Hi, one for you. An integrator who sets up small handling cells, each for one customer's workshop or lab, wants a 3D printed six-axis arm with a gripper for the bench. They want to replace a broken piece within a day. They expect about 50 arms a year. It has to carry 2 kg, gripped near its middle, out to 580 mm from the base's vertical axis, and take parts up to 40 mm wide. It also picks off the bench top, gripper straight down, up to 400 mm out. It should cover at least 300° round the base, and get a part from a tray to a fixture a quarter turn away and come back within 30 s. It should return to a place within 1 mm.

At the site it bolts to four M6 threads on a 142 mm square. The foot and whatever is fixed behind it must stay within 340 by 200 mm of bench. One person carries it in, so keep it under 11 kg. The site gives 24 V at 180 W and a USB port on the customer's PC. It's dry indoor work at 10 to 30 °C with a little dust. Cables hanging outside the arm get snagged, so I don't want any beyond the base. Routine adjustment has to work with hand tools, with the arm still bolted down.

We're a filament printing workshop, as you know. Our beds are 250 by 210 mm. Machined metal has to go out to a neighbour, so keep our own metal pieces down to very few kinds.

---

**What 2 kg at arm's length asks of each joint**

I set the shoulder 288 mm above the bench and 20 mm ahead of the base axis. The upper arm is 261 mm, the forearm 261 mm, and the grip point lies 118 mm beyond the wrist. With the upper arm leaned 80° forward and the forearm level, the grip is 20 + 257 + 261 + 118 = 656 mm from the base axis.

My mass estimates are 2.0 kg for the upper arm, 1.1 for the elbow, 1.3 for forearm and wrist and 0.2 for the gripper. The shoulder then holds 9.81 × (2 × 0.636 + 2.0 × 0.13 + 1.1 × 0.26 + 1.3 × 0.43 + 0.2 × 0.61) ≈ 25 N m.

| Axis | Needed, N m | Rated / peak, N m | Motor × ratio before losses, N m |
|---|---|---|---|
| Base | 6, to reach 133°/s in 0.5 s | 8 / 12 | 1.2 × 13.5 = 16 |
| Shoulder | 25 | 45 / 70 | 1.2 × 150 = 180 |
| Elbow | 11 | 22 / 35 | 0.45 × 150 = 68 |
| Forearm roll, wrist bent | 2.5 | 5 / 8 | 0.45 × 48 = 22 |
| Wrist pitch | 2.5 | 4 / 6 | 2 × 0.45 × 67.8 = 61 |
| Tool roll, part 30 mm off centre | 0.6 | 3 / 5 | 61, shared with pitch |

Printed teeth and belts set the limits, so the drivers cap the motors' current. Each axis at its rated speed runs its motor at about 300 rpm.

**Choosing the reducers and the wrist**

| Choice | Option | Result |
|---|---|---|
| Shoulder | Two belt stages | The last belt pulls 25 / 0.038 = 660 N on a 120-tooth GT2 pulley. Too much for a belt 10 mm wide |
| Shoulder | Printed planetary, as in the roll | 14 MPa in the teeth at 5 N m becomes 126 MPa at 45. PETG breaks |
| Shoulder | Belt 6:1, then cycloidal 25:1 | **Chosen.** The belt pulls 45 / 25 / 0.038 = 47 N, and 25 steel pins share the load |
| Wrist | Roll motor behind the flange | Motor, driver and gearbox put about 86 mm ahead of the wrist, and one motor carries all the pitch torque |
| Wrist | Bevel differential, both motors in the forearm | **Chosen.** The flange's face is 57 mm from the wrist, and two motors share the pitch |
| Base | One 6810 bearing alone | 0.1 mm of axial play across its 57 mm pitch circle is over 1 mm at the grip |
| Base | Twelve rollers and a centre bearing | **Chosen.** The rollers bear at a radius of 76 mm |

**Keeping the turret down**

About 86 N rests on the turret, which isn't enough to hold it down. About the base axis, 20 mm behind the shoulder, the arm's moment is 26 N m, so the hub would lift with (26 − 86 × 0.076) / 0.076 ≈ 256 N. A retainer under the 6810's inner ring takes that pull, and the outer ring bears on a shoulder in the drum. A NEMA 23 in a box behind the drum drives 270 teeth on the turret. Two idlers wrap its belt half round the small pulley.

**Shoulder and elbow: one shaft for both**

Each gearbox has two printed discs, half a turn apart, with 24 lobes inside 25 pins of 5 mm. Six sleeved M5 rods pass through the discs and clamp two carriers to the plates beside them: the turret's cheeks at the shoulder, the upper arm's plates at the elbow. Wedges take the torque. At the shoulder there are eleven, each 8 × 7 mm at its root: 45 / 0.026 / 11 = 157 N each, or 2.8 MPa in shear.

The elbow's pin circle is 40 mm in radius against the shoulder's 48, and its discs are 7 mm thick against 9. The steel camshaft fits both, so the neighbour machines one kind of piece.

**An upper arm longer than the bed**

The arm's side plates would be 384 mm long in one piece. I split them 132 mm above the shoulder, and a core 56 mm wide bridges the joint. With a 10 mm plate on each side the arm is a box 76 mm wide. Dowels locate it and M5 bolts clamp it.

**Forearm, roll and hand**

The roll motor lies on the forearm's axis. Its compound planetary set has a sun of 15 teeth, stepped planets of 17 and 17, a fixed ring of 49 and an output ring of 45, which gives 48:1. Each of four planets carries 5 / 0.0231 / 4 = 54 N at rated torque: 54 / (10.2 × 1.03 × 0.36) = 14 MPa.

The wrist repeats the set with narrower teeth, followed by 3GT belts of 34 to 48 teeth. With pitch and roll both at rated torque, one belt carries (4 + 3) / 2 / 0.0229 = 153 N.

In the gripper, a servo turns a pinion between two racks. Each jaw moves 22 mm and presses with 1.2 / 0.012 / 2 = 50 N. Holding 2 kg then needs a friction coefficient of 0.2, and the pads are rubber.

**Materials and how each family is made**

Fifty arms a year suit printing, and so does replacing a piece within a day.

| Pieces | Material | Process and what it asks |
|---|---|---|
| Drum, turret, plates, frames, yoke, gripper | PETG, for load and warm motors | Filament printing. Bearing seats stand upright or open upward; arms lie on their sides so that bending runs along the layers |
| Discs, carriers, gears, pulleys | PETG | Filament printing with teeth upright; planet pin holes reamed |
| Faceted covers, front and rear panels, sensor tab | PLA, away from load | Filament printing; covers are 2 mm thick |
| Camshaft, 2 | Steel C45 | Turned, with a milled square |
| Distribution board | FR4 | Circuit board |

**Bought parts**

These are two NEMA 23 and four NEMA 17 motors with closed-loop CAN drivers, a 25 kg cm servo, 43 ball bearings, five belts, steel pins and rods, sleeves, magnets, inserts and screws.

**Cables that stay inside**

Each driver sits on its motor, so from the elbow on, one cable with 24 V and CAN runs from driver to driver. Base and shoulder each have their own. Two cables hang in long loops in the drum, which lets the base turn ±170° without a slip ring. In the shoulder, elbow and forearm neck the harness lies in rolling loops, walled off from the greased gears. The servo's lead passes through the hollow output bevel gear.

**Assembly and adjustment**

1. Fit the rollers and centre bearing to the drum, lower the turret, and close it from below with retainer and floor.
2. Add the motor box, base motor and belt, then the turret body and far cheek.
3. Build the arm outward from the shoulder. Each cycloidal gearbox goes in from the far side, and the near side closes last, over its cable loop.
4. Close the near cheek, tension the belts, and fit gripper and covers.

The box lid has two screws, and the covers over the other belts hold by magnets. The motors of base, shoulder and elbow and the wrist's idlers slide in slots, and a key reaches their screws from outside. The elbow's belt runs over one of its motor's four screws and has to be pressed aside there.

**Check against the brief**

| Target | Verdict |
|---|---|
| 2 kg at 580 mm | Reach met: 656 mm. The load is 25 N m against 45 rated, but that rating isn't shown for the printed discs: pressure and creep where pins and sleeves bear on them have to be worked out |
| Parts 40 mm wide | Met: 44 mm |
| Bench top at 400 mm, gripper down | Met: 445 mm with the tips on the bench |
| 300° round the base | Met: 340° |
| Cycle in 30 s | Met by calculation: four 40° shoulder strokes at 12°/s take 13 s, turns and gripping about 3 s, plus ramps |
| Return within 1 mm | Missed where gravity changes sides. At the shoulder that is near upright: 0.1 mm of disc play each way on a 30 mm lever is about 4 mm at the grip with the arm stretched. At the elbow it is also where the forearm hangs, as in a pick off the bench about 255 mm out: 0.2 / 30 × (261 + 118) ≈ 2.5 mm. The sleeves add more. With the gripper straight down, roll and pitch hang free in their play too. Their gear sets leave 0.26 mm at the output ring: 0.26 / 23 × 118 ≈ 1.3 mm at the grip from the roll with the forearm level, and (0.26 / 23 × 34 / 48 + 0.2 / 24) × 118 ≈ 1.9 mm from the pitch, bevel gears included. Both need closer teeth or a preload before release. To be tested elsewhere. Before release, shoulder and elbow each need a spring that keeps this play on one side while the grip is ahead of the shoulder; the base turns to what lies behind, since a spring that also beat 25 N m backward would load the shoulder with 50, above its rated 45. Place and pull have to be worked out, and the pull adds to the 25 and 11 N m |
| 340 × 200 mm of bench | Met: about 300 × 180 mm |
| M6 on a 142 mm square | Met: four 6.6 mm holes on that square |
| Under 11 kg | To be weighed with brakes and springs: I estimate 9 kg without them, which leaves 2 kg |
| 24 V, 180 W | To be tested: I estimate 6.5 A, or 156 W, with all axes at peak, which leaves 24 W for the brakes |
| USB | Met: adapter in the rear panel |
| 10 to 30 °C, a little dust | To be tested: the bearings are closed, but the joints have no seals. PLA softens at about 55 °C, so covers that the motors warm near that at 30 °C must change to PETG |
| No cables outside beyond the base | Met: they lie within the arm's outline, though the forearm is open below. The life of the loops and of the servo's lead is to be tested |
| Adjustment while bolted down | Met, with the elbow's belt pressed aside for one screw |
| Broken piece replaced within a day | To be tested on the largest prints and on pieces deep in the arm. Camshafts and boards have to be kept as spares |
| 250 × 210 mm beds | Met: the longest frame is 209 mm |
| Few kinds of machined metal | Met: one |

The model still has no brakes, and no springs at shoulder and elbow. Without power only gear friction holds the arm, so it may sink. The servo stops pressing too, and a part may fall: the jaws need a spring or latch that keeps their grip, which isn't drawn yet. Before release, shoulder and elbow must get brakes that close when the 24 V goes, and that stop and hold the loaded arm. Their place has to be worked out, and they add to the 9 kg and 156 W. The switch at the rear cuts all drives, but the integrator must add an emergency stop. Shoulder and elbow are slow, and the wear of the printed teeth is still to be measured.

design.py (build123d, millimetres) builds the pieces and their assembly, and ends with product, the parts list, where each made piece names the folder of its shop programs. Its other words: bodies: what moves as one, the first standing still; joins: how the copies of a body hold; joints: a tree, each at 0 in the pose drawn; couples: gears, screws, belts and cables; cables: drawn only; order: each copy with the way it comes from, and how far; show: about six seconds of the product at work; stands: false if it is held, hung or bolted down; mounted: what a wall, door or bench holds; yearly: how many are made in a year; spec: the ratings, loads, sizes and flows of such a product; drives: what moves each axis; tools: tool points with their payload; tolerances: datums, sizes and fits that matter, by piece. Part 1 of 4:

FILE: design.py
"""A printed six-axis desktop arm with a servo gripper."""

from collections import defaultdict
from contextlib import contextmanager
from functools import cache
from math import acos, atan2, cos, degrees, hypot, pi, radians, sin, sqrt, tan
from typing import NamedTuple

from build123d import *


# The base and the turret are drawn standing, Z up. The links are drawn from the side: X forward, Y up,
# Z toward the near side. The belts of shoulder and elbow run on the far side, the harness on the near side.

# ---------------------------------------------------------------- axes and pose
SHOULDER_HEIGHT, SHOULDER_OFFSET = 288, 20
UPPER_ARM, FOREARM, FOREARM_OFFSET = 261, 261, 19
BASE_YAW, ARM_LEAN, ELBOW_BEND, FOREARM_ROLL, WRIST_PITCH, JAW_OPENING = -7, 8, -7.5, 6, -9, 7
RANGES = {"base": (-170, 170), "shoulder": (-80, 80), "elbow": (-45.5, 154.5), "forearm roll": (-150, 150), "wrist pitch": (-90, 90), "tool roll": (-170, 170)}
# Each home switch closes just short of one end of its range, so that the search runs the same way from any pose
HOME_END, HOME_MARGIN = {"base": -1, "shoulder": 1, "elbow": -1, "forearm roll": -1, "wrist pitch": 1, "tool roll": 1}, 2
HOME = {axis: RANGES[axis][end > 0] - end * HOME_MARGIN for axis, end in HOME_END.items()}

# ---------------------------------------------------------------- fits and stock parts
PRESS, SLIP, RUN, LEAD_IN = 0.04, 0.1, 0.3, 0.5
CLEARANCE, COARSE_CLEARANCE = {3: 3.4, 4: 4.5, 5: 5.5, 6: 6.6}, {2.2: 2.6, 3: 3.6, 5: 5.8}  # coarse where dowels or sockets locate the piece
HEAD = {3: 5.5, 4: 7, 5: 8.5}  # ISO 4762
KEY = {3: 2.5, 4: 3, 5: 4}
NUT = {3: (5.5, 2.4), 4: (7, 3.2), 5: (8, 4.7)}  # ISO 4032: across flats, height
LOCK_NUT = {3: 4, 4: 5, 5: 6.2}  # ISO 10511: height with the nylon ring
FLANGE_NUT = {4: (9.6, 4.6), 5: (11.8, 5)}  # serrated flange, height
WASHER = {3: (3.2, 7, 0.5), 4: (4.3, 9, 0.8), 5: (5.3, 10, 1), "wide": (5.3, 15, 1)}  # ISO 7089, ISO 7093
CLIP = (4, 8, 7.5)  # cable, width, from the cable to the screw
INSERT = {3: 4, 4: 6, 5: 8}  # length of the heat-set insert
TAPPING, TAPPING_PILOT = 2.9, 2.3
COVER_MAGNET, HOME_MAGNET, MAGNET_PEG = (6, 3), (4, 2), 1.5  # a cover's magnets stand proud and locate it
SENSOR, SENSOR_WAY = (6, 8), 5.1  # potted Hall switch, and the hole that passes its plug
PLUGS = {"bus": (10, 5), "home": (4, 2.8)}  # four ways for 24 V and CAN, three for a home switch
SOCKETS = {"in": ("bus", 7.5), "out": ("bus", -3), "home": ("home", -10.5)}  # along the edge of a driver
PLUG_LENGTH, PLUG_DEPTH = 10, 6
DOWEL, DOWEL_PROUD = (5, 12), 5.5  # between the side plates and what they lie on
BEARINGS = {  # bore, outside, width, outside of the inner ring
    "625": (5, 16, 5, 8.5), "698": (8, 19, 6, 11.5), "6802": (15, 24, 5, 17.9), "6902": (15, 28, 7, 19.2), "6804": (20, 32, 7, 23.8),
    "6806": (30, 42, 7, 33.8), "6810": (50, 65, 7, 54.6), "6812": (60, 78, 10, 65.4), "6713": (65, 80, 7, 70),
}
BELT_WIDTH, PULLEY_WIDTH = 10, 11
MOTOR_TEETH, TURRET_TEETH, INPUT_TEETH, OUTPUT_TEETH, WRIST_TEETH = 20, 270, 120, 34, 48
PULLEY_HUB = (16, 7)
TENSION = 2  # a motor slides so far each way in its slots


class Belt(NamedTuple):
    name: str
    pitch: float
    cord: float  # the pitch line lies so far above the pulley's tips
    depth: float
    groove: float
    back: float


GT2 = Belt(name="GT2", pitch=2, cord=0.254, depth=0.76, groove=1.24, back=0.65)
GT3 = Belt(name="3GT", pitch=3, cord=0.381, depth=1.16, groove=2.1, back=1.25)  # in the wrist, after the gearboxes


class Stepper(NamedTuple):
    face: float
    length: float
    holes: float
    pilot: float
    shaft: float
    shaft_length: float
    flat: float
    driver: float
    driver_holes: float


NEMA17 = Stepper(face=42.3, length=38, holes=31, pilot=22, shaft=5, shaft_length=24, flat=2, driver=11.5, driver_holes=31)
NEMA23 = Stepper(face=57, length=56, holes=47.14, pilot=38.1, shaft=6.35, shaft_length=22, flat=2.6, driver=16, driver_holes=36)
NEMA23_FLANGE = 5

# ---------------------------------------------------------------- base
DRUM_R, DRUM_TOP, DRUM_WALL, DECK = 88, 111.5, 4, 6
FOOT_HALF, FOOT_CORNER, GUSSET_R, GUSSET_FOOT, GUSSET_TOP = 86, 14, 116, 4, 37
FOOT_BOLTS, FOOT_SEAT, FOOT_FLAT = 142, 14, 19
DRUM_SEAM, SEAM_STEPS, SEAM_FLATS = (58, 67), 8, (22, 13)  # its low and its high runs: heights, number, degrees of each
SEAM_GROOVE = (1.25, 0.4)  # a seam is printed as a groove of this width and depth
VENTS, VENT = [(y, z) for y in (-14, 0, 14) for z in (26, 35, 44)], (8, 3.5)
HATCH_HALF, HATCH_Z, HATCH_THICK, HATCH_LEDGE, HATCH_SCREWS = 43, (39, 93), 2, (9, 4), ((64, 116), 78)  # screws: angles and height
ROLLERS, ROLLER_Z, ROLLER_FACE, ROLLER_HEAD = 12, 104, 79, 85
CENTRE_BEARING_Z = 101
FLOOR_Z, FLOOR_THICK, FLOOR_SCREW_R = 3, 2.4, 78
BOARD, BOARD_CORNER, BOARD_Z, BOARD_HOLES = (84, 60, 1.6), 3, 11, (76, 52)
BOARD_AT = (0, 14)
BOARD_PLUGS = {"supply": (-31, -3), "base": (-20, 11), "shoulder": (0, 11), "arm": (20, 11), "can": (22, -21), "fan": (-22, -21), "readouts": (-8, -21)}
PAD_HALF, CABLE_GATE = 40, (22, 12, 32)  # flat for the box; half width, foot and top of the way through it
BOX_HALF, BOX_REAR, BOX_WALL, BOX_FRONT_WALL, BOX_REAR_WALL = 64, -201, 2.4, 4, 7
BOX_SCREWS = [(y, z) for y in (-27, 27) for z in (42, 78)]
BOX_TOP = ((-80, 0, 130), (-178, 0, 116), (-80, 10, 130))
BOX_FACETS = [
    ((0, 64, 103), (-100, 64, 103), (0, 46, 130)), ((0, 64, 31), (-100, 64, 31), (0, 53, 0)),
    ((-164, 64, 0), (-164, 64, 50), (-201, 48, 0)), ((-164, 64, 103), (-201, 48, 88), (-178, 47, 116)),
    ((-164, 64, 31), (-201, 48, 23), (-174, 50, 0)),
    ((-201, 0, 88), (-201, 9, 88), (-178, 0, 116)), ((-201, 0, 23), (-201, 9, 23), (-174, 0, 0)),
]
BELT_GATE = [(-74, 111.5), (-50, 111.5), (-50, 126), (-86.5, 126)]
LID_TOP, LID_HALF, BOX_MOUTH = 142, 45, 44.2
LID_FACETS = [((-80, 46, 130), (-178, 47, 116), (-100, 26, 142)), ((-178, 0, 116), (-178, 9, 116), (-153, 0, 142))]
BASE_MOTOR_X, BASE_MOTOR_Z, MOTOR_PLATE = -130, 104, 6
MOTOR_POSTS = [(BASE_MOTOR_X + x, y) for x in (-24, 24) for y in (-37, 37)]
BASE_IDLERS = [(-99, 15), (-99, -15)]  # they wrap the belt half round the motor's pulley
LID_SCREWS = [(BASE_MOTOR_X + x, 0) for x in (-26, 26)]
PANEL_HALF, PANEL_Z, PANEL_THICK, PANEL_OPENING = 47, (25, 87), 3, (38.5, 28.5, 83.5)
PANEL_SCREWS = [(y, z) for y in (-42.5, 42.5) for z in (32, 80)]
FAN_AT, FAN, FAN_HOLES = (-17.5, 62), (40, 10), 32
READOUTS, READOUT = [(21, 76), (21, 63.5)], (23, 10, 9)
SWITCH_AT, SWITCH = (21, 47), (19, 12.7)
JACK_AT, USB_AT, USB = (-28, 35.5), (-6, 35), (18, 9, 30)
RACE_Z, BELT_Z, RIM_Z, TURRET_TOP, TURRET_R = 112, 114, 125, 140, 90
HUB_BORE, HUB_SCREW_R, RETAINER = 26, 19.5, 5
RETAINER_LUG, RETAINER_CLIP = 8, (-6, 86, -90)  # two square lugs under the retainer, and the clip on the side of each
FLOOR_CLIPS = {"shoulder": (70, 0, -90), "arm": (55, 0, -90)}
BASE_SENSOR = (-48, 13)
HARNESS_ANGLE = 238  # the harness leaves the turret under the near shoulder cover

# ---------------------------------------------------------------- cycloidal gearboxes
PINS, PIN, ECCENTRIC, DISC_GAP, DISC_PLAY = 25, (5, 24), 1.25, 0.2, 0.1
RODS, SLEEVE, PARTITION = 6, 8, 1.6
CAMSHAFT, CAMSHAFT_STEP, CAMSHAFT_SQUARE = (8, 64), 11, (6, 15.5)  # journals and length; their shoulders; across flats and length
CAM, CAM_COLLAR = (15.01, 8), (17.5, 1)  # diameter, and reach from the plane between the discs
JOURNAL = {"near": 9.8, "far": 14.5}  # where the camshaft's bearings begin
CAMSHAFT_PLAY = 0.25  # each shoulder stands so far off its bearing, so that the rods clamp the sleeves and not the balls
DOG, DOG_FLANK = (8, 7.5, 5), 10  # width at the root, radial length and height of the wedges that key a carrier


class Cycloid(NamedTuple):
    pin_r: float
    scallop: float
    rod_r: float
    bearing: str
    cam_bearing: str
    disc: float
    sleeve: float
    middle: float  # plane between the discs
    barrel: float  # half length of the pin cage
    seat: float  # inner face of the main bearings
    hub: float  # end of the carriers
    outside: float  # outer face of the plates that hold the carriers
    rod: float


SHOULDER_GEAR = Cycloid(pin_r=48, scallop=6, rod_r=24, bearing="6812", cam_bearing="6902", disc=9, sleeve=30, middle=-14.5, barrel=28, seat=26, hub=39, outside=48, rod=90)
ELBOW_GEAR = Cycloid(pin_r=40, scallop=4, rod_r=20, bearing="6810", cam_bearing="6802", disc=7, sleeve=25, middle=-5, barrel=18.8, seat=18.8, hub=28, outside=38, rod=70)
HEAD_DEPTH, NUT_DEPTH, SPIGOT = 6, 6.25, 2

# ---------------------------------------------------------------- shoulder
DECK_Y = TURRET_TOP - SHOULDER_HEIGHT
CHEEK_IN, CHEEK_OUT = SHOULDER_GEAR.hub, SHOULDER_GEAR.outside
TEARDROP = [(-79, -145, 3), (-41, -145, 3), (0, 0, 52), (-20, -10, 40), (-79, -59, 3)]
TEARDROP_CROWN = [(-55, -145, 3), (-43, -145, 3), (0, 0, 49), (-17, -8, 39), (-54, -59, 3)]
CHEEK_TOE = [(-50, -145, 3), (35, -145, 3), (25, -109, 12), (-10, -66, 3)]
CHEEK_TOE_CROWN = [(-50, -145, 3), (30, -145, 3), (20, -111, 12), (-14, -69, 3)]
SHOULDER_COVER_Z = (CHEEK_OUT, 55, 73)
SHOULDER_FACETS = [((-57, 4, 73), (36, -29, 73), (17, 49, 63.5)), ((-60, -81, 73), (0, -81, 73), (-50, -148, 68))]
SHOULDER_SEAM = SHOULDER_FACETS[1][0][1]
SHOULDER_MAGNETS = [(-75, -107), (-8, 46), (21, -48)]
CHEEK_SCREWS = [(-73, -69), (-44, -68), (-5, -79), (-50, -143)]
CHEEK_DOWELS = [(-58.5, -68.5), (22, -137)]
BODY_OUTLINE = [(-104, DECK_Y), (65, DECK_Y), (65, -142), (55, -112), (38, -82), (24, -70), (0, -62), (-82, -62), (-82, -113), (-95, -118), (-104, -128)]
BODY_BAY = [(-78, -139), (15, -139), (15, -130), (30, -126), (30, -106), (8, -86), (-13, -86), (-13, -75), (-78, -75)]
BODY_SCREWS, BODY_PINS, BODY_SEAT = [(x, z) for x in (-91, 46) for z in (-19, 19)], (-91, 46), 12
SHOULDER_MOTOR, SHOULDER_MOTOR_SEAT, SHOULDER_SENSOR_ANGLE = (-46, -107), 4, -78
SHOULDER_CLIP = (-26, -86, 61)  # place and heading of the harness
COVER_WALL = 2

# ---------------------------------------------------------------- upper arm
BARREL_R, BARREL_BOLT_R, PLATE_IN, PLATE_OUT, PLATE_SEAM = 67, 58, SHOULDER_GEAR.barrel, ELBOW_GEAR.outside, 132
ARM_OUTLINE = [(34, 40, 3), (34, 84, 3), (331, 150, -300), (-3, UPPER_ARM + 5, 51), (-63, 238, 4), (-70, 178, 4), (-69, 118, 4), (-60, 0, 4)]
ARM_COVER = [(-32, 76, 3), (13, 66, 3), (34, 84, 3), (331, 150, -300), (-3, UPPER_ARM + 5, 51), (-63, 238, 4), (-70, 178, 4), (-66, 158, 4)]
ARM_COVER_CROWN = [(-28, 78, 3), (11, 68, 3), (17, 84, 3), (331, 150, -317), (-10, UPPER_ARM + 7, 42), (-61, 238, 4), (-66, 182, 4), (-59, 154, 4)]
ARM_COVER_Z = (PLATE_OUT, 50, 68)
ARM_FACETS = [((-63, 232, 68), (26, 256, 68), (-15, 314, 54)), ((-35, 111, 68), (21, 97, 68), (0, 66, 55))]
ARM_SEAM = [(-59, 233), (36, 259), (60, 259)]
ARM_MAGNETS, ARM_CAP_MAGNETS = [(-8, 80), (-59, 222), (23, 172)], [(-55, 250), (-8, 310), (33, 294)]
LOWER_BOLTS, UPPER_BOLTS = [(-56, 97), (18, 104)], [(-60, 143), (-60, 187), (16, 143)]
PLATE_SCREWS, UPPER_SCREWS = [(-63, 121), (-54, 55), (25, 66)], [(-60, 172), (25.5, 162)]
LOWER_DOWELS, UPPER_DOWELS, BARREL_DOWEL_ANGLE = [(-57, 76), (18.5, 118)], [(-60, 158), (17, 183.5)], 270
CORE_TOP = [(40, 178), (14, 192), (-4, 208), (-36, 216), (-50, 197), (-80, 197)]
CORE_BAYS = [[(-46, 66), (-20, 72), (12, 76), (9, 126), (-52, 126), (-46, 100)], [(-51, 132), (7, 132), (7, 152), (21, 156), (21, 172), (4, 187), (-51, 187)]]
PANEL_Y, FRONT_PANEL, PANEL_SCREW_Y = (60, 150), 3, (88, 128)
ELBOW_MOTOR, ELBOW_SENSOR_ANGLE = (-22, 160), 252
ELBOW_CLIP = (-14, 187, 82)  # place and heading of the harness

# ---------------------------------------------------------------- elbow
ELBOW_R, ELBOW_BOLT_R, ELBOW_HALF = 56, 50, 27.5
ROLL_MOTOR_X = 98
NOSE = [(30, -22), (50, -24), (60, -28), (ROLL_MOTOR_X, -28), (ROLL_MOTOR_X, 66), (96, 66), (96, 75.5), (85, 75.5), (85, 66), (46, 64), (35, 54), (33, 44), (29, 44), (29, 61), (22, 61), (22, 44)]
ELBOW_COVER_SIDE = [(30, 0), (30, 76), (68, 80), (102, 78), (117, 70), (117, -30.5), (80, -30.5), (58, -34), (40, -26)]
ELBOW_COVER_R, ELBOW_FACET_ANGLES = 49.5, (20, -20, -58)
ELBOW_ROOF = ((40, 52, 40.7), (110, 52, 40.7), (40, 77, 17))
ELBOW_FLANK = ((65, 0, 27.3), (95, 19, 52.7), (70, 52, 40.7))
ELBOW_NOSE_FACET = ((106, 57, 36), (117, 46, 43), (108, 75, 18))
ELBOW_COVER_SCREWS, ELBOW_TOP_SCREW, ELBOW_SCREW_Z = (83, 93), 90.5, 8
ROLL_SCREWS, ROLL_DOWELS, ROLL_DOWEL = [(x, y) for x in (-10.5, 10.5) for y in (-25.7, 25.7)], [(0, -28), (0, 28)], (3, 20, -5)
ROLL_SENSOR, ROLL_GROOVE = (-13, 41), (145, 28.3)  # the harness's way into the neck: angle and floor
ROLL_CLIP = (79, 46, 180)

# ---------------------------------------------------------------- compound planetary gearboxes, from the motor's face
# Both steps of a planet have the same number of teeth, in line, so it meshes with both rings however it is turned.
MODULE, SUN, PLANET, RING, OUTPUT_RING, PLANETS, PRESSURE_ANGLE, BACKLASH = 0.9, 15, 17, 49, 45, 4, 25, 0.06
ORBIT = MODULE * (SUN + PLANET) / 2
STEP_MODULE = 2 * ORBIT / (OUTPUT_RING - PLANET)
ADDENDUM, DEDENDUM = 0.9, 1.15


class Train(NamedTuple):
    step: float  # where the planets' two steps meet
    end: float
    pin: float


WRIST_TRAIN, ROLL_TRAIN = Train(step=17, end=25, pin=22), Train(step=21, end=31.5, pin=28)
UNIT_PLATE, MOTOR_SCREW_SEAT, PLANET_Z, PLANET_PIN, END_PLAY = 5, 3, 9, 3, 0.25
CARRIER_R, CARRIER_PLATE, CARRIER_RING, POST_SOCKET = 20.8, 2.5, 3.5, 1.5
POST, POST_SCREW_R, POST_SCREW = [(15, -1.2), (20, -5.2), (21, -5.2), (21, 5.2), (20, 5.2), (15, 1.2)], 18, (2.2, 13, 4)  # screw: thread, length, head
OUTPUT_END, OUTPUT_R, OUTPUT_GAP, OUTPUT_SCREW_R = 32, 26.4, 0.4, 10
UNIT_R, UNIT_LUG_R, UNIT_LUG, UNIT_SEAT, PLATE_PILOT = 28.6, 31, 7.2, 13.8, (48, 1.25)
ROLL_BEARINGS, ROLL_COLLAR, ROLL_SCREW_SEAT, ROLL_HEX, ROLL_HEX_Z = (PLANET_Z, 17.5), 2, 17.5, 56, (30, 36.5)
LOOP_ROOM, LOOP_WAY = (32, 42.8, 3.3), 45  # radii and rear wall of the harness's room in the neck; angle of its way out

# ---------------------------------------------------------------- forearm and wrist
FOREARM_REAR = 174
FRAME_OUTLINE = [(FOREARM_REAR, 0, 55.5), (FOREARM + 1.5, 0, 44.5)]
FRAME_FLOOR = [(200, -47), (235, -46), (235, -43.5), (200, -44.5)]
FRAME_IN, FRAME_OUT, FRAME_WALL, NECK_R, NECK_X = 38, 46, 3.5, 46, (ROLL_MOTOR_X + 0.5, 136)
NECK_BOLTS, FRAME_BOLTS, FRAME_SEAT = [(129, -39), (129, 39)], [(147, 40), (207, -41)], 41.75
UNITS = {"near": (200, 20), "far": (165, -24)}
UNIT_Z, LUG_ANGLES = 5.5, (105, 225, 345)
IDLERS = {"near": (223.8, -8), "far": (210.1, -21)}  # pairs of 625 bearings on the belts' backs
IDLER_SLOTS = {"near": ((222.2, -13), (225, -4.3)), "far": ((210.8, -27), (209.6, -17))}  # slack and tight end
NECK_CLIP = (148, 24, 0)
WRIST_BELT_Z = 48
WRIST_COVER = [(FOREARM_REAR, 0, 55.6), (FOREARM + 3, 0, 46), (283, 42, 4), (163, 54, 4)]
WRIST_COVER_CROWN = [(FOREARM_REAR, 0, 50), (FOREARM - 2, 0, 36), (278, 32, 4), (163, 47, 4)]
WRIST_COVER_Z = (FRAME_OUT, 49, 68)
WRIST_FACETS = [
    ((211, -7, 68), (293, -11, 68), (240, 42, 62.5)), ((136, -14, 68), (187, 9, 68), (150, 50, 62)),
    ((183, -40, 68), (293, -11, 68), (262, -46, 55)),
]
WINDOW = (250, 23, 30, 10)
WRIST_MAGNETS = [(126, 0), (236, -39), (232, 41)]
NODE_AT, NODE, NODE_HOLES = (156, 22), (30, 20, 11), 37
TAB = [(FOREARM + 17, 28, 5), (FOREARM + 23, 46, 6.5), (FOREARM + 28, 67, 6.5)]
TAB_SCREWS, TAB_SENSOR, TAB_THICK = [(FOREARM + 26, 17), TAB[0][:2]], (FOREARM + 23.5, 48), 9.5
TAB_SENSOR_Z, TAB_LEAD = 42.2, [TAB_SENSOR, (FOREARM + 20, 37), (FOREARM + 9, 35)]  # its face lies 1.2 from the rim of the flange
PITCH_SENSOR = (8, -27)
BEVEL_MODULE, BEVEL_TEETH, BEVEL_TOE, BEVEL_BACK, BEVEL_BACKLASH = 3, 16, 15.5, 26, 0.1
INNER_BEARING, OUTER_BEARING, BEVEL_END, BEVEL_SEAT, BEVEL_SCREW_R, BEVEL_BORE = 26.5, FRAME_IN, 51, 54, 5.7, 4.4
BEVEL_HEX = (17, 15.8)  # a tapered hexagon, across flats at its root and its end
YOKE_R, YOKE_ROOM, YOKE_HALF, YOKE_NOSE, CAP_OUT = 33, 27, 26.5, 46.5, 37
YOKE_SCREWS = [(x, y) for x, y0 in ((-4, 30), (27, 24)) for y in (-y0, y0)]

# ---------------------------------------------------------------- flange and gripper, along the tool from the wrist's centre
FLANGE_R, FLANGE_Z = 41, (48, 57)
TOOL_SOCKET, TOOL_SOCKET_AT = (12, 7, 7.5), (0, 16.5)  # for the gripper's plug
GRIPPER_SCREWS, GRIPPER_PINS = [(x, y) for x in (-13, 13) for y in (-25, 25)], [(-28, 14), (24, -18)]
GRIPPER_SECTIONS = [(57, 40, 32, 21), (76, 40, 28, 14), (96.5, 40, 21.5, 4)]  # height, half length, half width, corner
SERVO, SERVO_Z, SERVO_LUG_Z, SERVO_OFFSET, SERVO_HOLES = (40, 20, 26.5), 57.5, (75, 77.5), 10, (49.5, 10)
SPLINE_END, HORN, HORN_Z, HORN_HOLE_R = 87.5, (9, 20), (84.5, 86, 89), 7  # 25-tooth servo spline; hub and disc of its horn
PINION_MODULE, PINION_TEETH, PINION_SEAT = 2, 12, 93
PINION_R = PINION_MODULE * PINION_TEETH / 2
RACK_X, RACK_Z, RACK_BACK, RACK_BACKLASH = (-26, 13.5), (HORN_Z[2], 96), 18, 0.1
GUIDE_ROD, GUIDE_RODS, JAW_BUSH = (4, 80), [(y, 100.2) for y in (-10.5, 10.5)], (-6, 6.5)  # rear end and inner side of a jaw's long bush
JAW_TRAVEL, JAW_FOOT, JAW_TIP, GRIP_POINT = 22, 104.4, 133, 118
PAD, PAD_PROUD = (1.5, 12, 20), 0.5

# ================================================================ sketches and features
ADD, CUT, KEEP = Mode.ADD, Mode.SUBTRACT, Mode.INTERSECT
CENTRE = [(0, 0)]
FLIP = Rot(180, 0, 0)
ALONG_X = Plane.YZ  # its x is Y, its y is Z
ALONG_Y = Plane((0, 0, 0), x_dir=(1, 0, 0), z_dir=(0, 1, 0))  # its x is X, its y is -Z


def polar(r, angle):
    return r * cos(radians(angle)), r * sin(radians(angle))


def turned_by(at, angle):
    return polar(hypot(*at), degrees(atan2(at[1], at[0])) + angle)


def circle_of(r, count, start=0):
    return [polar(r, start + 360 * k / count) for k in range(count)]


def square_of(width, height=None, at=(0, 0)):
    return [(at[0] + sx * width / 2, at[1] + sy * (height or width) / 2) for sx, sy in ((-1, -1), (1, -1), (1, 1), (-1, 1))]


def radial(angle, at=(0, 0, 0)):
    """A plane whose normal points outward at that angle, and whose y is Z."""
    return Plane(at, x_dir=(*polar(1, angle + 90), 0), z_dir=(*polar(1, angle), 0))


def polygon(points):
    with BuildSketch() as sketch:
        Polygon(*points, align=None)
    return sketch.sketch


def octagon(half_x, half_y, corner):
    x, y = half_x - corner, half_y - corner
    return polygon([(half_x, -y), (half_x, y), (x, half_y), (-x, half_y), (-half_x, y), (-half_x, -y), (-x, -half_y), (x, -half_y)])


def contour(wheels, grow=0):
    """The outline drawn anticlockwise round circles (x, y, r); a negative r is a hollow curve."""
    wheels = [(Vector(x, y), r + grow) for x, y, r in wheels]
    normals = [atan2((b - a).Y, (b - a).X) - acos((ra - rb) / (b - a).length) for (a, ra), (b, rb) in zip(wheels, wheels[1:] + wheels[:1])]
    with BuildSketch() as sketch:
        with BuildLine():
            for k, (centre, r) in enumerate(wheels):
                start, end = normals[k - 1], normals[k]
                sweep = (end - start) % (2 * pi) if r > 0 else -((start - end) % (2 * pi))
                ThreePointArc(*[centre + Vector(cos(a), sin(a)) * r for a in (start, start + sweep / 2, end)])
                following, r_next = wheels[(k + 1) % len(wheels)]
                Line(centre + Vector(cos(end), sin(end)) * r, following + Vector(cos(end), sin(end)) * r_next)
        make_face()
    return sketch.sketch


def rounded(width, height, r, at=(0, 0)):
    return contour([(x, y, r) for x, y in square_of(width - 2 * r, height - 2 * r, at)])


def slot(d, a, b):
    return contour([(*a, d / 2), (*b, d / 2)])


def d_shape(d, flat):
    """A round with a flat toward +X."""
    with BuildSketch() as sketch:
        Circle(d / 2)
        with Locations((flat + d / 2, 0)):
            Rectangle(d, d, mode=CUT)
    return sketch.sketch


def square_end(d, across_flats):
    """A square milled on a round."""
    with BuildSketch() as sketch:
        Circle(d / 2)
        Rectangle(across_flats, across_flats, mode=KEEP)
    return sketch.sketch


def hexagon(across_flats, at=(0, 0), turn=0):
    return polygon([(at[0] + x, at[1] + y) for x, y in circle_of(across_flats / sqrt(3), 6, turn)])


def toothed(count, flank, turn=0):
    """Teeth round a wheel. flank: (radius, half angle) from root to tip; its last three points lie on one arc."""
    edges = []
    for k in range(count):
        middle = turn + 360 * k / count
        rising, falling = ([polar(r, middle + side * a) for r, a in flank] for side in (-1, 1))
        edges += [Edge.make_line(*rising[:2])] if len(flank) > 3 else []
        edges += [Edge.make_three_point_arc(*rising[-3:]), Edge.make_line(rising[-1], falling[-1]), Edge.make_three_point_arc(*falling[:-4:-1])]
        edges += [Edge.make_line(falling[1], falling[0])] if len(flank) > 3 else []
        edges += [Edge.make_line(falling[0], polar(flank[0][0], middle + 360 / count - flank[0][1]))]
    return Sketch([Face(Wire(edges))])


def involute(module, count, root, tip, backlash, angle=PRESSURE_ANGLE):
    """The flank of a tooth."""
    pitch = module * count / 2
    base = pitch * cos(radians(angle))
    roll = lambda r: tan(acos(min(1, base / r))) - acos(min(1, base / r))
    start = max(root, base)
    radii = [root] * (root < base) + [start, 0.6 * start + 0.4 * tip, tip]
    return [(r, degrees(pi / 2 / count - backlash / 2 / pitch + roll(pitch) - roll(r))) for r in radii]


def spur(module, count, backlash=BACKLASH):
    pitch = module * count / 2
    return toothed(count, involute(module, count, pitch - DEDENDUM * module, pitch + ADDENDUM * module, backlash))


def annulus_room(module, count):
    """What a ring gear leaves open."""
    pitch = module * count / 2
    return toothed(count, involute(module, count, pitch - ADDENDUM * module, pitch + DEDENDUM * module, -BACKLASH))


def tip_r(teeth, belt=GT2):
    return teeth * belt.pitch / 2 / pi - belt.cord


def pulley_teeth(teeth, belt=GT2):
    r = tip_r(teeth, belt)
    half = degrees(belt.groove / 2 / r)
    edges = []
    for k in range(teeth):
        a, b = 360 * k / teeth, 360 * (k + 1) / teeth
        edges += [Edge.make_three_point_arc(polar(r, a - half), polar(r - belt.depth, a), polar(r, a + half)), Edge.make_line(polar(r, a + half), polar(r, b - half))]
    return Sketch([Face(Wire(edges))])


def gt2_ring(teeth):
    """The grooves of a large wheel are drawn with straight flanks, and the nozzle rounds them"""
    r = tip_r(teeth)
    groove = [(r, -0.66), (r - GT2.depth, -0.3), (r - GT2.depth, 0.3), (r, 0.66)]
    return polygon([polar(radius, 360 * k / teeth + degrees(along / r)) for k in range(teeth) for radius, along in groove])


def spline_25t():
    """The output of a standard servo."""
    return polygon([polar(2.95 - 0.2 * (k % 2), 360 * k / 50) for k in range(50)])


def slab(sketch, z0, z1, mode=ADD, on=Plane.XY):
    extrude(on.offset(min(z0, z1)) * sketch, abs(z1 - z0), dir=on.z_dir, mode=mode)


def block(x, y, z, mode=ADD, on=Plane.XY):
    with Locations(on.location * Pos(sum(x) / 2, sum(y) / 2, sum(z) / 2)):
        Box(abs(x[1] - x[0]), abs(y[1] - y[0]), abs(z[1] - z[0]), mode=mode)


def ribs(count, start, thick, r, z):
    """Radial ribs round Z."""
    with Locations(Pos(0, 0, sum(z) / 2)), PolarLocations(sum(r) / 2, count, start):
        Box(r[1] - r[0], thick, z[1] - z[0])


def boss(d, z0, z1, at=CENTRE, mode=ADD, on=Plane.XY):
    with Locations(*[on.location * Pos(x, y, (z0 + z1) / 2) for x, y in at]):
        Cylinder(d / 2, abs(z1 - z0), mode=mode)


def bore(d, z0, z1, at=CENTRE, on=Plane.XY):
    boss(d, z0, z1, at, CUT, on)


def turned(profile, at=CENTRE, mode=ADD, on=Plane.XY):
    """A profile of (radius, height), revolved at each place."""
    body = revolve(Plane.XZ * polygon(profile), Axis.Z, mode=Mode.PRIVATE)
    with Locations(*[on.location * Pos(x, y) for x, y in at]):
        add(body, mode=mode)


def seat(d, mouth, floor, at=CENTRE, on=Plane.XY, lead=LEAD_IN):
    """A bore with a lead-in at its mouth."""
    way = lead if floor > mouth else -lead
    turned([(0, mouth), (d / 2 + lead, mouth), (d / 2, mouth + way), (d / 2, floor), (0, floor)], at, CUT, on)


def locating_seats(d, mouth, floor, pair, on=Plane.XY):
    """A round seat and a short slot that points at it: together they locate two pins without binding."""
    (x0, y0), (x, y) = pair
    dx, dy = polar(0.6, degrees(atan2(y - y0, x - x0)))
    seat(d, mouth, floor, [(x0, y0)], on, lead=0.3)
    slab(slot(d, (x - dx, y - dy), (x + dx, y + dy)), mouth, floor, CUT, on)


def dowel_holes(face, way, at):
    """A dowel is pressed in to the floor of its hole."""
    seat(DOWEL[0] - PRESS, face, face + way * (DOWEL[1] - DOWEL_PROUD), at)


def dowel_seats(face, pair):
    locating_seats(DOWEL[0] + SLIP / 2, face, face + DOWEL_PROUD + 0.5, pair)


def spigot(d, root, end, at=CENTRE, on=Plane.XY, lead=LEAD_IN):
    """A boss with a lead-in at its end."""
    way = lead if end > root else -lead
    turned([(0, root), (d / 2, root), (d / 2, end - way), (d / 2 - lead, end), (0, end)], at, ADD, on)


def bearing_seat(name, mouth, floor, through):
    """The seat of an outer ring, and the opening in the shoulder behind it."""
    _, outside, _, inner_ring = BEARINGS[name]
    seat(outside - PRESS, mouth, floor)
    bore((2 * outside + inner_ring) / 3, floor, through)


def counterbored(d, outside, head, inside, at, on=Plane.XY):
    """A screw's way, with room for its head from outside down to head."""
    bore(HEAD[d] + 0.8, outside, head, at, on)
    bore(CLEARANCE[d], head, inside, at, on)


def nut_pockets(d, outside, floor, inside, at, on=Plane.XY):
    for place in at:
        slab(hexagon(NUT[d][0] + RUN, place), outside, floor, CUT, on)
    bore(CLEARANCE[d], floor, inside, at, on)


def insert_holes(d, mouth, floor, at, on=Plane.XY):
    seat(d + 1, mouth, floor, at, on, lead=0.3)


def glued_seat(size, mouth, way, at, on=Plane.XY, sunk=0):
    """The pocket of a magnet or a sensor."""
    seat(size[0] + SLIP, mouth, mouth + way * (size[1] + sunk), at, on, lead=0.3)


def motor_slots(motor, at, angle, outside, head, inside):
    """Slots for a motor's pilot, screws and washers, along its belt."""
    d = 4 if motor is NEMA23 else 3
    dx, dy = polar(TENSION, angle)
    slab(slot(motor.pilot + RUN, (at[0] - dx, at[1] - dy), (at[0] + dx, at[1] + dy)), outside, inside, CUT)
    for x, y in square_of(motor.holes, at=at):
        slab(slot(CLEARANCE[d], (x - dx, y - dy), (x + dx, y + dy)), head, inside, CUT)
        slab(slot(WASHER[d][1] + 0.6, (x - dx, y - dy), (x + dx, y + dy)), outside, head, CUT)


def facet(points, inside, inset=0):
    """Takes off all that lies beyond the plane through three points, seen from inside."""
    a, b, c = map(Vector, points)
    normal = (b - a).cross(c - a).normalized()
    if normal.dot(a - Vector(inside)) < 0:
        normal = -normal
    split(bisect_by=Plane(a - normal * inset, z_dir=normal), keep=Keep.BOTTOM)


def both_sides(facets):
    return facets + [tuple((x, -y, z) for x, y, z in f) for f in facets if all(y for _, y, _ in f)]


def to_side(side):
    """Handed pieces are drawn for the near side."""
    if side == "far":
        mirror(about=Plane.XY, mode=Mode.REPLACE)


def cover_form(rim, crown, levels, facets, wall=0):
    """A faceted cover as a solid; with a wall, the room inside it."""
    foot, shoulder, top = levels
    with BuildPart() as form:
        sections = ((rim, foot - wall), (rim, shoulder - 0.4 * wall), (crown, top - wall))
        loft([Plane.XY.offset(z) * contour(wheels, -wall) for wheels, z in sections], ruled=True)
        middle = form.part.center()
        for points in facets:
            facet(points, (middle.X, middle.Y, foot), wall)
    return form.part


def cover_shell(rim, crown, levels, facets, magnets):
    """Builds a hollow cover with its magnet posts."""
    foot, _, top = levels
    with BuildPart() as room:
        add(cover_form(rim, crown, levels, facets, COVER_WALL))
        bore(COVER_MAGNET[0] + 3.5, foot, top, magnets)
    add(cover_form(rim, crown, levels, facets))
    add(room.part, mode=CUT)
    glued_seat(COVER_MAGNET, foot, 1, magnets, sunk=-MAGNET_PEG)


def clip_screw(clip):
    x, y, angle = clip
    dx, dy = polar(CLIP[2], angle - 90)
    return x + dx, y + dy


def belt_wheels(big, small, at, grow=0):
    return [(0, 0, tip_r(big) + grow), (*at, tip_r(small) + grow)]


# ================================================================ base
def foot_form(gap=0):
    """The drum, its square foot and the flat for the box, as a solid."""
    with BuildPart() as form:
        slab(rounded(2 * (FOOT_HALF + gap), 2 * (FOOT_HALF + gap), FOOT_CORNER), 0, GUSSET_TOP + gap)
        turned([(0, 0), (GUSSET_R + gap, 0), (GUSSET_R + gap, GUSSET_FOOT), (DRUM_R - 3, GUSSET_TOP + 3 + gap), (0, GUSSET_TOP + 3 + gap)], mode=KEEP)
        boss(2 * (DRUM_R + gap), 0, DRUM_TOP + gap)
        for angle in (0, 90, 270):
            edge = FOOT_HALF + gap
            slab(polygon([(edge, 0), (edge + 4, 0), (edge + 4, FOOT_FLAT + 4), (edge, FOOT_FLAT)]), -30, 30, CUT, radial(angle - 90))
        block((-DRUM_R - 0.5, -60), (-PAD_HALF - gap, PAD_HALF + gap), (0, DRUM_TOP + gap))
    return form.part


PAD_X = -DRUM_R - 0.5
ROLLER_ANGLES = [360 * k / ROLLERS for k in range(ROLLERS)]
FLOOR_SCREWS = circle_of(FLOOR_SCREW_R, 4, 45)
BOARD_SCREWS = square_of(*BOARD_HOLES, BOARD_AT)
HATCH_AXES = [radial(angle, (0, 0, HATCH_SCREWS[1])) for angle in HATCH_SCREWS[0]]


@cache
def drum_seam():
    """The stepped groove round the drum, as a solid."""
    width, depth = SEAM_GROOVE
    (low, high), (low_half, high_half) = DRUM_SEAM, (DRUM_R * sin(radians(angle / 2)) for angle in SEAM_FLATS)
    half_step = 180 / SEAM_STEPS
    ramp = DRUM_R * sin(radians(half_step - SEAM_FLATS[1] / 2))
    line = [(-ramp, high), (-low_half, low), (low_half, low), (ramp, high)]
    with BuildPart() as seam:
        for k in range(SEAM_STEPS):
            band = [(x, z - width / 2) for x, z in line] + [(x, z + width / 2) for x, z in line[::-1]]
            slab(polygon(band), DRUM_R - 8, DRUM_R, on=radial(2 * k * half_step))
            block((-high_half - 0.3, high_half + 0.3), (high - width / 2, high + width / 2), (DRUM_R - 8, DRUM_R + 1), on=radial((2 * k + 1) * half_step))
        bore(2 * (DRUM_R - depth), 0, DRUM_TOP)
        block((-100, -75), (-PAD_HALF - 5, PAD_HALF + 5), (0, DRUM_TOP), CUT)
    return seam.part


def hatch_form(grow=0):
    """The part of the drum's skin that the hatch takes."""
    with BuildPart() as form:
        boss(2 * (DRUM_R + grow), HATCH_Z[0] - grow, HATCH_Z[1] + grow)
        bore(2 * (DRUM_R - HATCH_THICK), 0, DRUM_TOP)
        block((-HATCH_HALF - grow, HATCH_HALF + grow), (0, 100), (0, DRUM_TOP), KEEP)
    return form.part


@cache
def make_base_drum():
    inside, underside = DRUM_R - DRUM_WALL, DRUM_TOP - DECK
    axle = radial(0, (0, 0, ROLLER_Z))
    with BuildPart() as roller:
        block((-9, 9), (-9, 9), (60, ROLLER_FACE + 0.6), on=axle)
        bore(8.2, ROLLER_FACE, ROLLER_FACE + 2, on=axle)
        boss(5 + 2 * SLIP, ROLLER_FACE - 1, ROLLER_HEAD, on=axle)
        boss(10.3, ROLLER_HEAD, DRUM_R + 16, on=axle)
    with BuildPart() as drum:
        add(foot_form())
        turned([(0, 0), (inside, 0), (inside, 90), (ROLLER_FACE + 1, 96), (ROLLER_FACE + 1, underside), (0, underside)], mode=CUT)
        # centre bearing and the ribs that carry it
        boss(BEARINGS["6810"][1] + 10, CENTRE_BEARING_Z - 3, underside)
        ribs(6, 15, 3, (34, ROLLER_FACE + 2), (96, underside))
        bearing_seat("6810", CENTRE_BEARING_Z - 3, CENTRE_BEARING_Z + BEARINGS["6810"][2], DRUM_TOP)
        # windows and axles of the rollers
        with PolarLocations(0, ROLLERS):
            add(roller.part, mode=CUT)
        # seats of the four M6 bolts, which the user chooses to suit the bench
        bore(14, FOOT_SEAT, GUSSET_TOP, square_of(FOOT_BOLTS))
        bore(CLEARANCE[6], 0, FOOT_SEAT, square_of(FOOT_BOLTS))
        # floor, box, cable gate and home sensor
        boss(8, FLOOR_Z + FLOOR_THICK, underside, FLOOR_SCREWS)
        ribs(4, 45, 4, (FLOOR_SCREW_R, inside + 1), (FLOOR_Z + FLOOR_THICK, underside))
        bore(TAPPING_PILOT, FLOOR_Z, 15, FLOOR_SCREWS)
        insert_holes(4, PAD_X, PAD_X + 12, BOX_SCREWS, ALONG_X)
        block((PAD_X, -70), (-CABLE_GATE[0], CABLE_GATE[0]), CABLE_GATE[1:], CUT)
        boss(16, DRUM_TOP - SENSOR[1] - 2, underside, [BASE_SENSOR])
        glued_seat(SENSOR, DRUM_TOP, -1, [BASE_SENSOR])
        seat(SENSOR_WAY, DRUM_TOP - SENSOR[1], 90, [BASE_SENSOR])
        # seam, and the vents by which the fan's air leaves
        add(drum_seam(), mode=CUT)
        for y, z in VENTS:
            slab(slot(VENT[1], (y - VENT[0] / 2, z), (y + VENT[0] / 2, z)), 75, DRUM_R + 8, CUT, ALONG_X)
        # the way to the board's fuses and plugs
        half, ledge = HATCH_HALF - HATCH_LEDGE[0], HATCH_LEDGE[1]
        block((-half, half), (65, DRUM_R), (HATCH_Z[0] + ledge, HATCH_Z[1] - ledge), CUT)
        for axis in HATCH_AXES:
            boss(8, DRUM_R - 11, DRUM_R - 1, on=axis)
            bore(TAPPING_PILOT, DRUM_R - 11, DRUM_R, on=axis)
        add(hatch_form(RUN), mode=CUT)
    return drum.part


@cache
def make_drum_hatch():
    with BuildPart() as hatch:
        add(hatch_form())
        add(drum_seam(), mode=CUT)
        for axis in HATCH_AXES:
            bore(CLEARANCE[3], DRUM_R - 4, DRUM_R, on=axis)
    return hatch.part


@cache
def make_base_floor():
    posts = BOARD_SCREWS + [clip_screw(clip) for clip in FLOOR_CLIPS.values()]
    with BuildPart() as floor:
        spigot(2 * (DRUM_R - DRUM_WALL) - RUN, FLOOR_Z, FLOOR_Z + FLOOR_THICK)
        boss(7, FLOOR_Z + FLOOR_THICK, BOARD_Z, posts)
        bore(TAPPING_PILOT, FLOOR_Z, BOARD_Z, posts)
        bore(CLEARANCE[3], FLOOR_Z, BOARD_Z, FLOOR_SCREWS)
        bore(14, FLOOR_Z, BOARD_Z, [(0, 62), (0, -62)])
    return floor.part


@cache
def make_distribution_board():
    with BuildPart() as board:
        slab(rounded(*BOARD[:2], BOARD_CORNER), 0, BOARD[2])
        bore(3.2, 0, BOARD[2], square_of(*BOARD_HOLES))
    return board.part


def box_form(wall=0, rear=0):
    """Box and lid together as a solid, before the drum is taken out of it."""
    with BuildPart() as form:
        block((BOX_REAR + rear, -50), (wall - BOX_HALF, BOX_HALF - wall), (wall, LID_TOP - wall))
        for points in both_sides(BOX_FACETS):
            facet(points, (-120, 0, 60), wall)
        for points in both_sides(LID_FACETS):
            facet(points, (-120, 0, 60), wall)
    return form.part


def box_shell():
    """Builds the hollow form, clear of drum, turret and belt."""
    with BuildPart() as room:
        add(box_form(BOX_WALL, BOX_REAR_WALL))
        block((PAD_X - BOX_FRONT_WALL, 0), (-BOX_HALF, BOX_HALF), (0, DRUM_TOP), CUT)
    add(box_form())
    add(room.part, mode=CUT)
    add(foot_form(RUN), mode=CUT)
    bore(2 * TURRET_R + 3, DRUM_TOP, LID_TOP)
    slab(polygon(BELT_GATE), -BOX_HALF, BOX_HALF, CUT, Plane.XZ)


@cache
def make_motor_box():
    with BuildPart() as posts:
        boss(10, 1, BASE_MOTOR_Z, MOTOR_POSTS)
        for x, y in MOTOR_POSTS:
            block((x - 1.2, x + 1.2), (y, 1.8 * y), (60, BASE_MOTOR_Z))
        add(box_form(1), mode=KEEP)
    with BuildPart() as box:
        box_shell()
        facet(BOX_TOP, (-120, 0, 60))
        block((-173, -50), (-BOX_MOUTH, BOX_MOUTH), (DRUM_TOP, LID_TOP), CUT)
        add(posts.part)
        insert_holes(4, BASE_MOTOR_Z, BASE_MOTOR_Z - 9, MOTOR_POSTS)
        bore(CLEARANCE[4], PAD_X, PAD_X - BOX_FRONT_WALL, BOX_SCREWS, ALONG_X)
        block((PAD_X - BOX_FRONT_WALL, PAD_X), (-CABLE_GATE[0], CABLE_GATE[0]), CABLE_GATE[1:], CUT)
        block((BOX_REAR, BOX_REAR + BOX_REAR_WALL), (-PANEL_OPENING[0], PANEL_OPENING[0]), PANEL_OPENING[1:], CUT)
        bore(TAPPING_PILOT, BOX_REAR, BOX_REAR + BOX_REAR_WALL + 2, PANEL_SCREWS, ALONG_X)
    return box.part


@cache
def make_box_lid():
    foot = BASE_MOTOR_Z + MOTOR_PLATE
    with BuildPart() as posts:
        boss(10, foot, LID_TOP, LID_SCREWS)
        add(box_form(1), mode=KEEP)
    with BuildPart() as lid:
        box_shell()
        facet(BOX_TOP, (-120, 0, 200))
        block((BOX_REAR, 0), (-LID_HALF, LID_HALF), (0, LID_TOP), KEEP)
        add(posts.part)
        counterbored(3, LID_TOP, foot + 4, foot, LID_SCREWS)
    return lid.part


@cache
def make_base_motor_plate():
    """It butts on the box's front wall, which takes the belt's pull."""
    top, rear, front = BASE_MOTOR_Z + MOTOR_PLATE, BASE_MOTOR_X - 33, PAD_X - BOX_FRONT_WALL - SLIP
    with BuildPart() as plate:
        slab(rounded(front - rear, 84, 6, ((front + rear) / 2, 0)), BASE_MOTOR_Z, top)
        turned([(0, top), (6, top), (6, BELT_Z - 2), (BEARINGS["625"][3] / 2, BELT_Z), (0, BELT_Z)], BASE_IDLERS)
        insert_holes(5, BELT_Z, BASE_MOTOR_Z, BASE_IDLERS)
        motor_slots(NEMA23, (BASE_MOTOR_X, 0), 0, BELT_Z, top - 2, BASE_MOTOR_Z)
        counterbored(4, top, top - 2, BASE_MOTOR_Z, MOTOR_POSTS)
        bore(TAPPING_PILOT, BASE_MOTOR_Z, top, LID_SCREWS)
    return plate.part


@cache
def make_rear_panel():
    """Z points into the box, and is 0 on the panel's inner face."""
    low, high = PANEL_Z
    with BuildPart() as panel:
        slab(rounded(2 * PANEL_HALF, high - low, 3, (0, (low + high) / 2)), -PANEL_THICK, 0)
        # openings of the controls
        for k in range(-3, 4):
            half = sqrt(17.5**2 - (4.6 * k) ** 2) - 1.5
            slab(slot(2.8, (FAN_AT[0] + 4.6 * k, FAN_AT[1] - half), (FAN_AT[0] + 4.6 * k, FAN_AT[1] + half)), -PANEL_THICK, 0, CUT)
        bore(CLEARANCE[3], -PANEL_THICK, 0, square_of(FAN_HOLES, at=FAN_AT) + PANEL_SCREWS)
        for at, size in [(SWITCH_AT, SWITCH), (USB_AT, USB), *[(at, READOUT) for at in READOUTS]]:
            slab(polygon(square_of(size[0] + 2 * SLIP, size[1] + 2 * SLIP, at)), -PANEL_THICK, 0, CUT)
        bore(8.2, -PANEL_THICK, 0, [JACK_AT])
    return panel.part


# ================================================================ turret
def on_turret(x, z):
    """A place on the deck, from the shoulder's X and Z."""
    return x + SHOULDER_OFFSET, -z


HUB_SCREWS = circle_of(HUB_SCREW_R, 4, 45)
RETAINER_FACES = {"shoulder": radial(90), "arm": radial(270)}
BASE_MAGNET = turned_by(BASE_SENSOR, -HOME["base"])


@cache
def make_turret():
    inner, _, width, shoulder = BEARINGS["6810"]
    hub_end, underside = CENTRE_BEARING_Z + RUN, TURRET_TOP - 5
    screws, pins = [on_turret(*at) for at in BODY_SCREWS], [on_turret(x, 0) for x in BODY_PINS]
    with BuildPart() as turret:
        turned([(0, RACE_Z), (86.6, RACE_Z), (86.6, RACE_Z + 0.5), (85.6, BELT_Z - 0.5), (84.5, BELT_Z - 0.5), (84.5, RIM_Z), (TURRET_R - 1.5, RIM_Z), (TURRET_R, RIM_Z + 1.5),
                (TURRET_R, TURRET_TOP - 2), (TURRET_R - 2, TURRET_TOP), (0, TURRET_TOP)])
        # the hollow underside, its ribs and the hub
        bore(146, RACE_Z, underside)
        ribs(6, 30, 3, (20, 74), (RACE_Z + 4, underside))
        boss(13, RACE_Z + 6, underside, screws + pins)
        boss(9, RACE_Z + 0.5, underside, [BASE_MAGNET])
        boss(shoulder, CENTRE_BEARING_Z + width, underside)
        spigot(inner - SLIP / 2, CENTRE_BEARING_Z + width, hub_end)
        seat(HUB_BORE, hub_end, TURRET_TOP)
        insert_holes(4, hub_end, hub_end + 9, HUB_SCREWS)
        insert_holes(5, TURRET_TOP, TURRET_TOP - 10, screws)
        seat(PIN[0] - PRESS, TURRET_TOP, TURRET_TOP - PIN[1] / 2, pins)
        glued_seat(HOME_MAGNET, RACE_Z + 0.5, 1, [BASE_MAGNET])
        # ways of the harness
        slab(polygon([(0, RACE_Z + 0.5), (6, RACE_Z + 7), (6, underside), (-6, underside), (-6, RACE_Z + 7)]), 0, 30, CUT, radial(HARNESS_ANGLE))
        slab(slot(11, polar(57, HARNESS_ANGLE), polar(66, HARNESS_ANGLE)), RACE_Z + 4, TURRET_TOP, CUT)
        slab(polygon([(0, RACE_Z + 2), (7, RACE_Z + 10), (7, TURRET_TOP), (-7, TURRET_TOP), (-7, RACE_Z + 10)]), 0, 24, CUT, radial(0))
        with BuildPart(mode=Mode.ADD):
            slab(gt2_ring(TURRET_TEETH), BELT_Z - 0.5, RIM_Z)
            bore(166, BELT_Z - 0.5, RIM_Z)
    return turret.part


@cache
def make_turret_retainer():
    screw, half = clip_screw(RETAINER_CLIP), RETAINER_LUG / 2
    with BuildPart() as retainer:
        boss(BEARINGS["6810"][3], CENTRE_BEARING_Z - RETAINER, CENTRE_BEARING_Z)
        seat(HUB_BORE, CENTRE_BEARING_Z - RETAINER, CENTRE_BEARING_Z, lead=1)
        bore(CLEARANCE[4], CENTRE_BEARING_Z - RETAINER, CENTRE_BEARING_Z, HUB_SCREWS)
        for face in RETAINER_FACES.values():
            block((screw[0] - half, screw[0] + half), (screw[1] - half, CENTRE_BEARING_Z), (-half, half), on=face)
            bore(TAPPING_PILOT, -half, half, [screw], face)
    return retainer.part

@cache
def make_turret_body():
    seat_y = DECK_Y + BODY_SEAT
    with BuildPart() as body:
        slab(polygon(BODY_OUTLINE), -CHEEK_IN, CHEEK_IN)
        boss(2 * TURRET_R - 5, DECK_Y, 0, [(-SHOULDER_OFFSET, 0)], KEEP, ALONG_Y)
        bore(2 * BARREL_R + 3, -CHEEK_IN, CHEEK_IN)
        # motor bay, fastening and home sensor
        slab(polygon(BODY_BAY), -CHEEK_IN, CHEEK_IN, CUT)
        block((-22, 14), (DECK_Y, -130), (-9, 9), CUT)
        counterbored(5, -60, seat_y, DECK_Y, BODY_SCREWS, ALONG_Y)
        bore(COARSE_CLEARANCE[5], seat_y, DECK_Y, BODY_SCREWS, ALONG_Y)
        for x, z in BODY_SCREWS[2:]:
            slab(slot(HEAD[5] + 0.8, (x, z), (x + 15, z)), -110, -60, CUT, ALONG_Y)
        locating_seats(PIN[0] + SLIP, DECK_Y, DECK_Y + PIN[1] / 2 + 1, [(x, 0) for x in BODY_PINS], ALONG_Y)
        for side in (-1, 1):
            insert_holes(4, side * CHEEK_IN, side * (CHEEK_IN - 9), CHEEK_SCREWS)
            dowel_holes(side * CHEEK_IN, -side, CHEEK_DOWELS)
        glued_seat(SENSOR, BARREL_R + 1, 1, CENTRE, radial(SHOULDER_SENSOR_ANGLE), sunk=0.5)
        bore(SENSOR_WAY, BARREL_R, BARREL_R + 38, on=radial(SHOULDER_SENSOR_ANGLE))
    return body.part


def dogs(gear, side, radii, height, grow=0, mode=ADD):
    """Wedges between the rods, with their roots at the hub's end. The near side has none where the harness passes."""
    root = (DOG[0] + grow) / 2
    tip = root - height * tan(radians(DOG_FLANK))
    for angle in range(30, 360, 360 // RODS):
        if side == "far" or angle != 270:
            slab(polygon([(-root, gear.hub), (-tip, gear.hub - height), (tip, gear.hub - height), (root, gear.hub)]), *radii, mode, radial(angle))


def carrier_mount(gear, side):
    """The boss that takes a carrier's hub and keeps its bearing on. The rods draw its wedges tight into the hub, and these take the joint's torque."""
    inner, _, width, shoulder = BEARINGS[gear.bearing]
    rods = circle_of(gear.rod_r, RODS)
    boss(shoulder, gear.seat + width + 0.2, gear.hub)
    seat(inner + SLIP, gear.seat + width + 0.2, gear.hub)
    dogs(gear, side, (inner / 2 - DOG[1], inner / 2 - 0.5), DOG[2], PRESS)
    dogs(gear, side, (inner / 2 - 1, inner / 2 + 1), gear.hub - gear.seat - width - 0.2, PRESS)
    if side == "far":
        counterbored(5, gear.outside, gear.outside - HEAD_DEPTH, gear.hub, rods)
        bore(12, gear.hub, gear.outside)
    else:
        nut_pockets(5, gear.outside, gear.outside - NUT_DEPTH, gear.hub, rods)
        slab(slot(14, (0, 0), (0, -8)), gear.hub, gear.outside, CUT)


@cache
def make_cheek(side):
    with BuildPart() as cheek:
        loft([Plane.XY.offset(z) * contour(wheels) for wheels, z in ((CHEEK_TOE, CHEEK_IN), (CHEEK_TOE, CHEEK_OUT - 4), (CHEEK_TOE_CROWN, CHEEK_OUT))], ruled=True)
        slab(contour(TEARDROP), CHEEK_IN, CHEEK_OUT)
        # what the cover hides
        carrier_mount(SHOULDER_GEAR, side)
        counterbored(4, CHEEK_OUT, CHEEK_OUT - 4.5, CHEEK_IN, CHEEK_SCREWS)
        dowel_seats(CHEEK_IN, CHEEK_DOWELS)
        glued_seat(COVER_MAGNET, CHEEK_OUT, -1, SHOULDER_MAGNETS, sunk=MAGNET_PEG)
        if side == "far":
            motor_slots(NEMA23, SHOULDER_MOTOR, degrees(atan2(*SHOULDER_MOTOR[::-1])), CHEEK_OUT, CHEEK_IN + SHOULDER_MOTOR_SEAT, CHEEK_IN)
        else:
            bore(42, CHEEK_IN, CHEEK_OUT, [SHOULDER_MOTOR])
            bore(TAPPING_PILOT, CHEEK_IN, CHEEK_OUT, [clip_screw(SHOULDER_CLIP)])
        to_side(side)
    return cheek.part


@cache
def make_shoulder_cover(side):
    with BuildPart() as cover:
        cover_shell(TEARDROP, TEARDROP_CROWN, SHOULDER_COVER_Z, SHOULDER_FACETS, SHOULDER_MAGNETS)
        width, depth = SEAM_GROOVE
        block((-70, 10), (SHOULDER_SEAM - width / 2, SHOULDER_SEAM + width / 2), (SHOULDER_COVER_Z[2] - depth, SHOULDER_COVER_Z[2]), CUT)
        if side == "near":  # the harness comes up from the deck
            block((-62, -46), (DECK_Y, DECK_Y + 3), (CHEEK_OUT, CHEEK_OUT + 13), CUT)
        to_side(side)
    return cover.part


# ================================================================ cycloidal gearboxes
def pin_cage(gear):
    """The bore of a barrel: sockets that hold each pin by more than half, with scallops for the lobes between them; a partition; and the harness's room."""
    floor = PIN[1] - gear.barrel
    seat(2 * gear.pin_r - PIN[0], gear.barrel, floor + PARTITION)
    seat(BEARINGS[gear.bearing][3] + 4 * RUN, floor, floor + PARTITION)
    bore(2 * gear.pin_r - 2, -gear.barrel, floor)
    bore(2 * gear.scallop, -gear.barrel, floor, circle_of(gear.pin_r + RUN - gear.scallop, PINS, 180 / PINS))
    seat(PIN[0] + SLIP / 2, -gear.barrel, floor, circle_of(gear.pin_r, PINS))


def barrel_lid(gear, outside):
    """Closes a barrel: a spigot that sits inside the pins, and the seat of a main bearing."""
    spigot(2 * gear.pin_r - PIN[0] - SLIP, gear.barrel, gear.barrel - SPIGOT)
    bearing_seat(gear.bearing, gear.barrel - SPIGOT, gear.seat + BEARINGS[gear.bearing][2], outside)


def lobes(gear):
    """The path of the pins, less their radius: one lobe fewer than there are pins."""
    points = []
    for k in range(14 * (PINS - 1)):
        t = 2 * pi * k / (14 * (PINS - 1))
        path = Vector(cos(t), sin(t)) * gear.pin_r - Vector(cos(PINS * t), sin(PINS * t)) * ECCENTRIC
        normal = Vector(cos(t), sin(t)) * gear.pin_r - Vector(cos(PINS * t), sin(PINS * t)) * ECCENTRIC * PINS
        points.append((path - normal.normalized() * (PIN[0] / 2 + DISC_PLAY)).rotate(Axis.Z, -90 / (PINS - 1)))
    with BuildSketch() as sketch:
        with BuildLine():
            Spline(*points, periodic=True)
        make_face()
    return sketch.sketch


@cache
def make_cycloidal_disc(gear):
    """The lobes stand a quarter pitch off the holes, so that the second disc is the first turned over."""
    top = DISC_GAP + gear.disc
    with BuildPart() as disc:
        slab(lobes(gear), DISC_GAP, top)
        bearing_seat(gear.cam_bearing, DISC_GAP, CAM_COLLAR[1] + BEARINGS[gear.cam_bearing][2], top)
        bore(SLEEVE + 2 * (ECCENTRIC + DISC_PLAY), DISC_GAP, top, circle_of(gear.rod_r, RODS))
    return disc.part


CAMSHAFT_NEAR = JOURNAL["near"] + BEARINGS["698"][2]
CAMSHAFT_FAR = CAMSHAFT_NEAR - CAMSHAFT[1]


@cache
def make_camshaft():
    """Two eccentrics, half a turn apart, are turned on it, and a square takes the pulley."""
    flats, length = CAMSHAFT_SQUARE
    with BuildPart() as shaft:
        for way, journal, end in ((1, JOURNAL["near"], CAMSHAFT_NEAR), (-1, JOURNAL["far"], CAMSHAFT_FAR)):
            boss(CAM_COLLAR[0], 0, way * CAM_COLLAR[1], [(0, way * ECCENTRIC)])
            spigot(CAM[0], 0, way * CAM[1], [(0, way * ECCENTRIC)])
            boss(CAMSHAFT_STEP, 0, way * (journal - CAMSHAFT_PLAY))
            spigot(CAMSHAFT[0], 0, end)
        with PolarLocations(flats, 4), Locations((0, 0, CAMSHAFT_FAR + length / 2)):
            Box(flats, 2 * flats, length, mode=CUT)
    return shaft.part
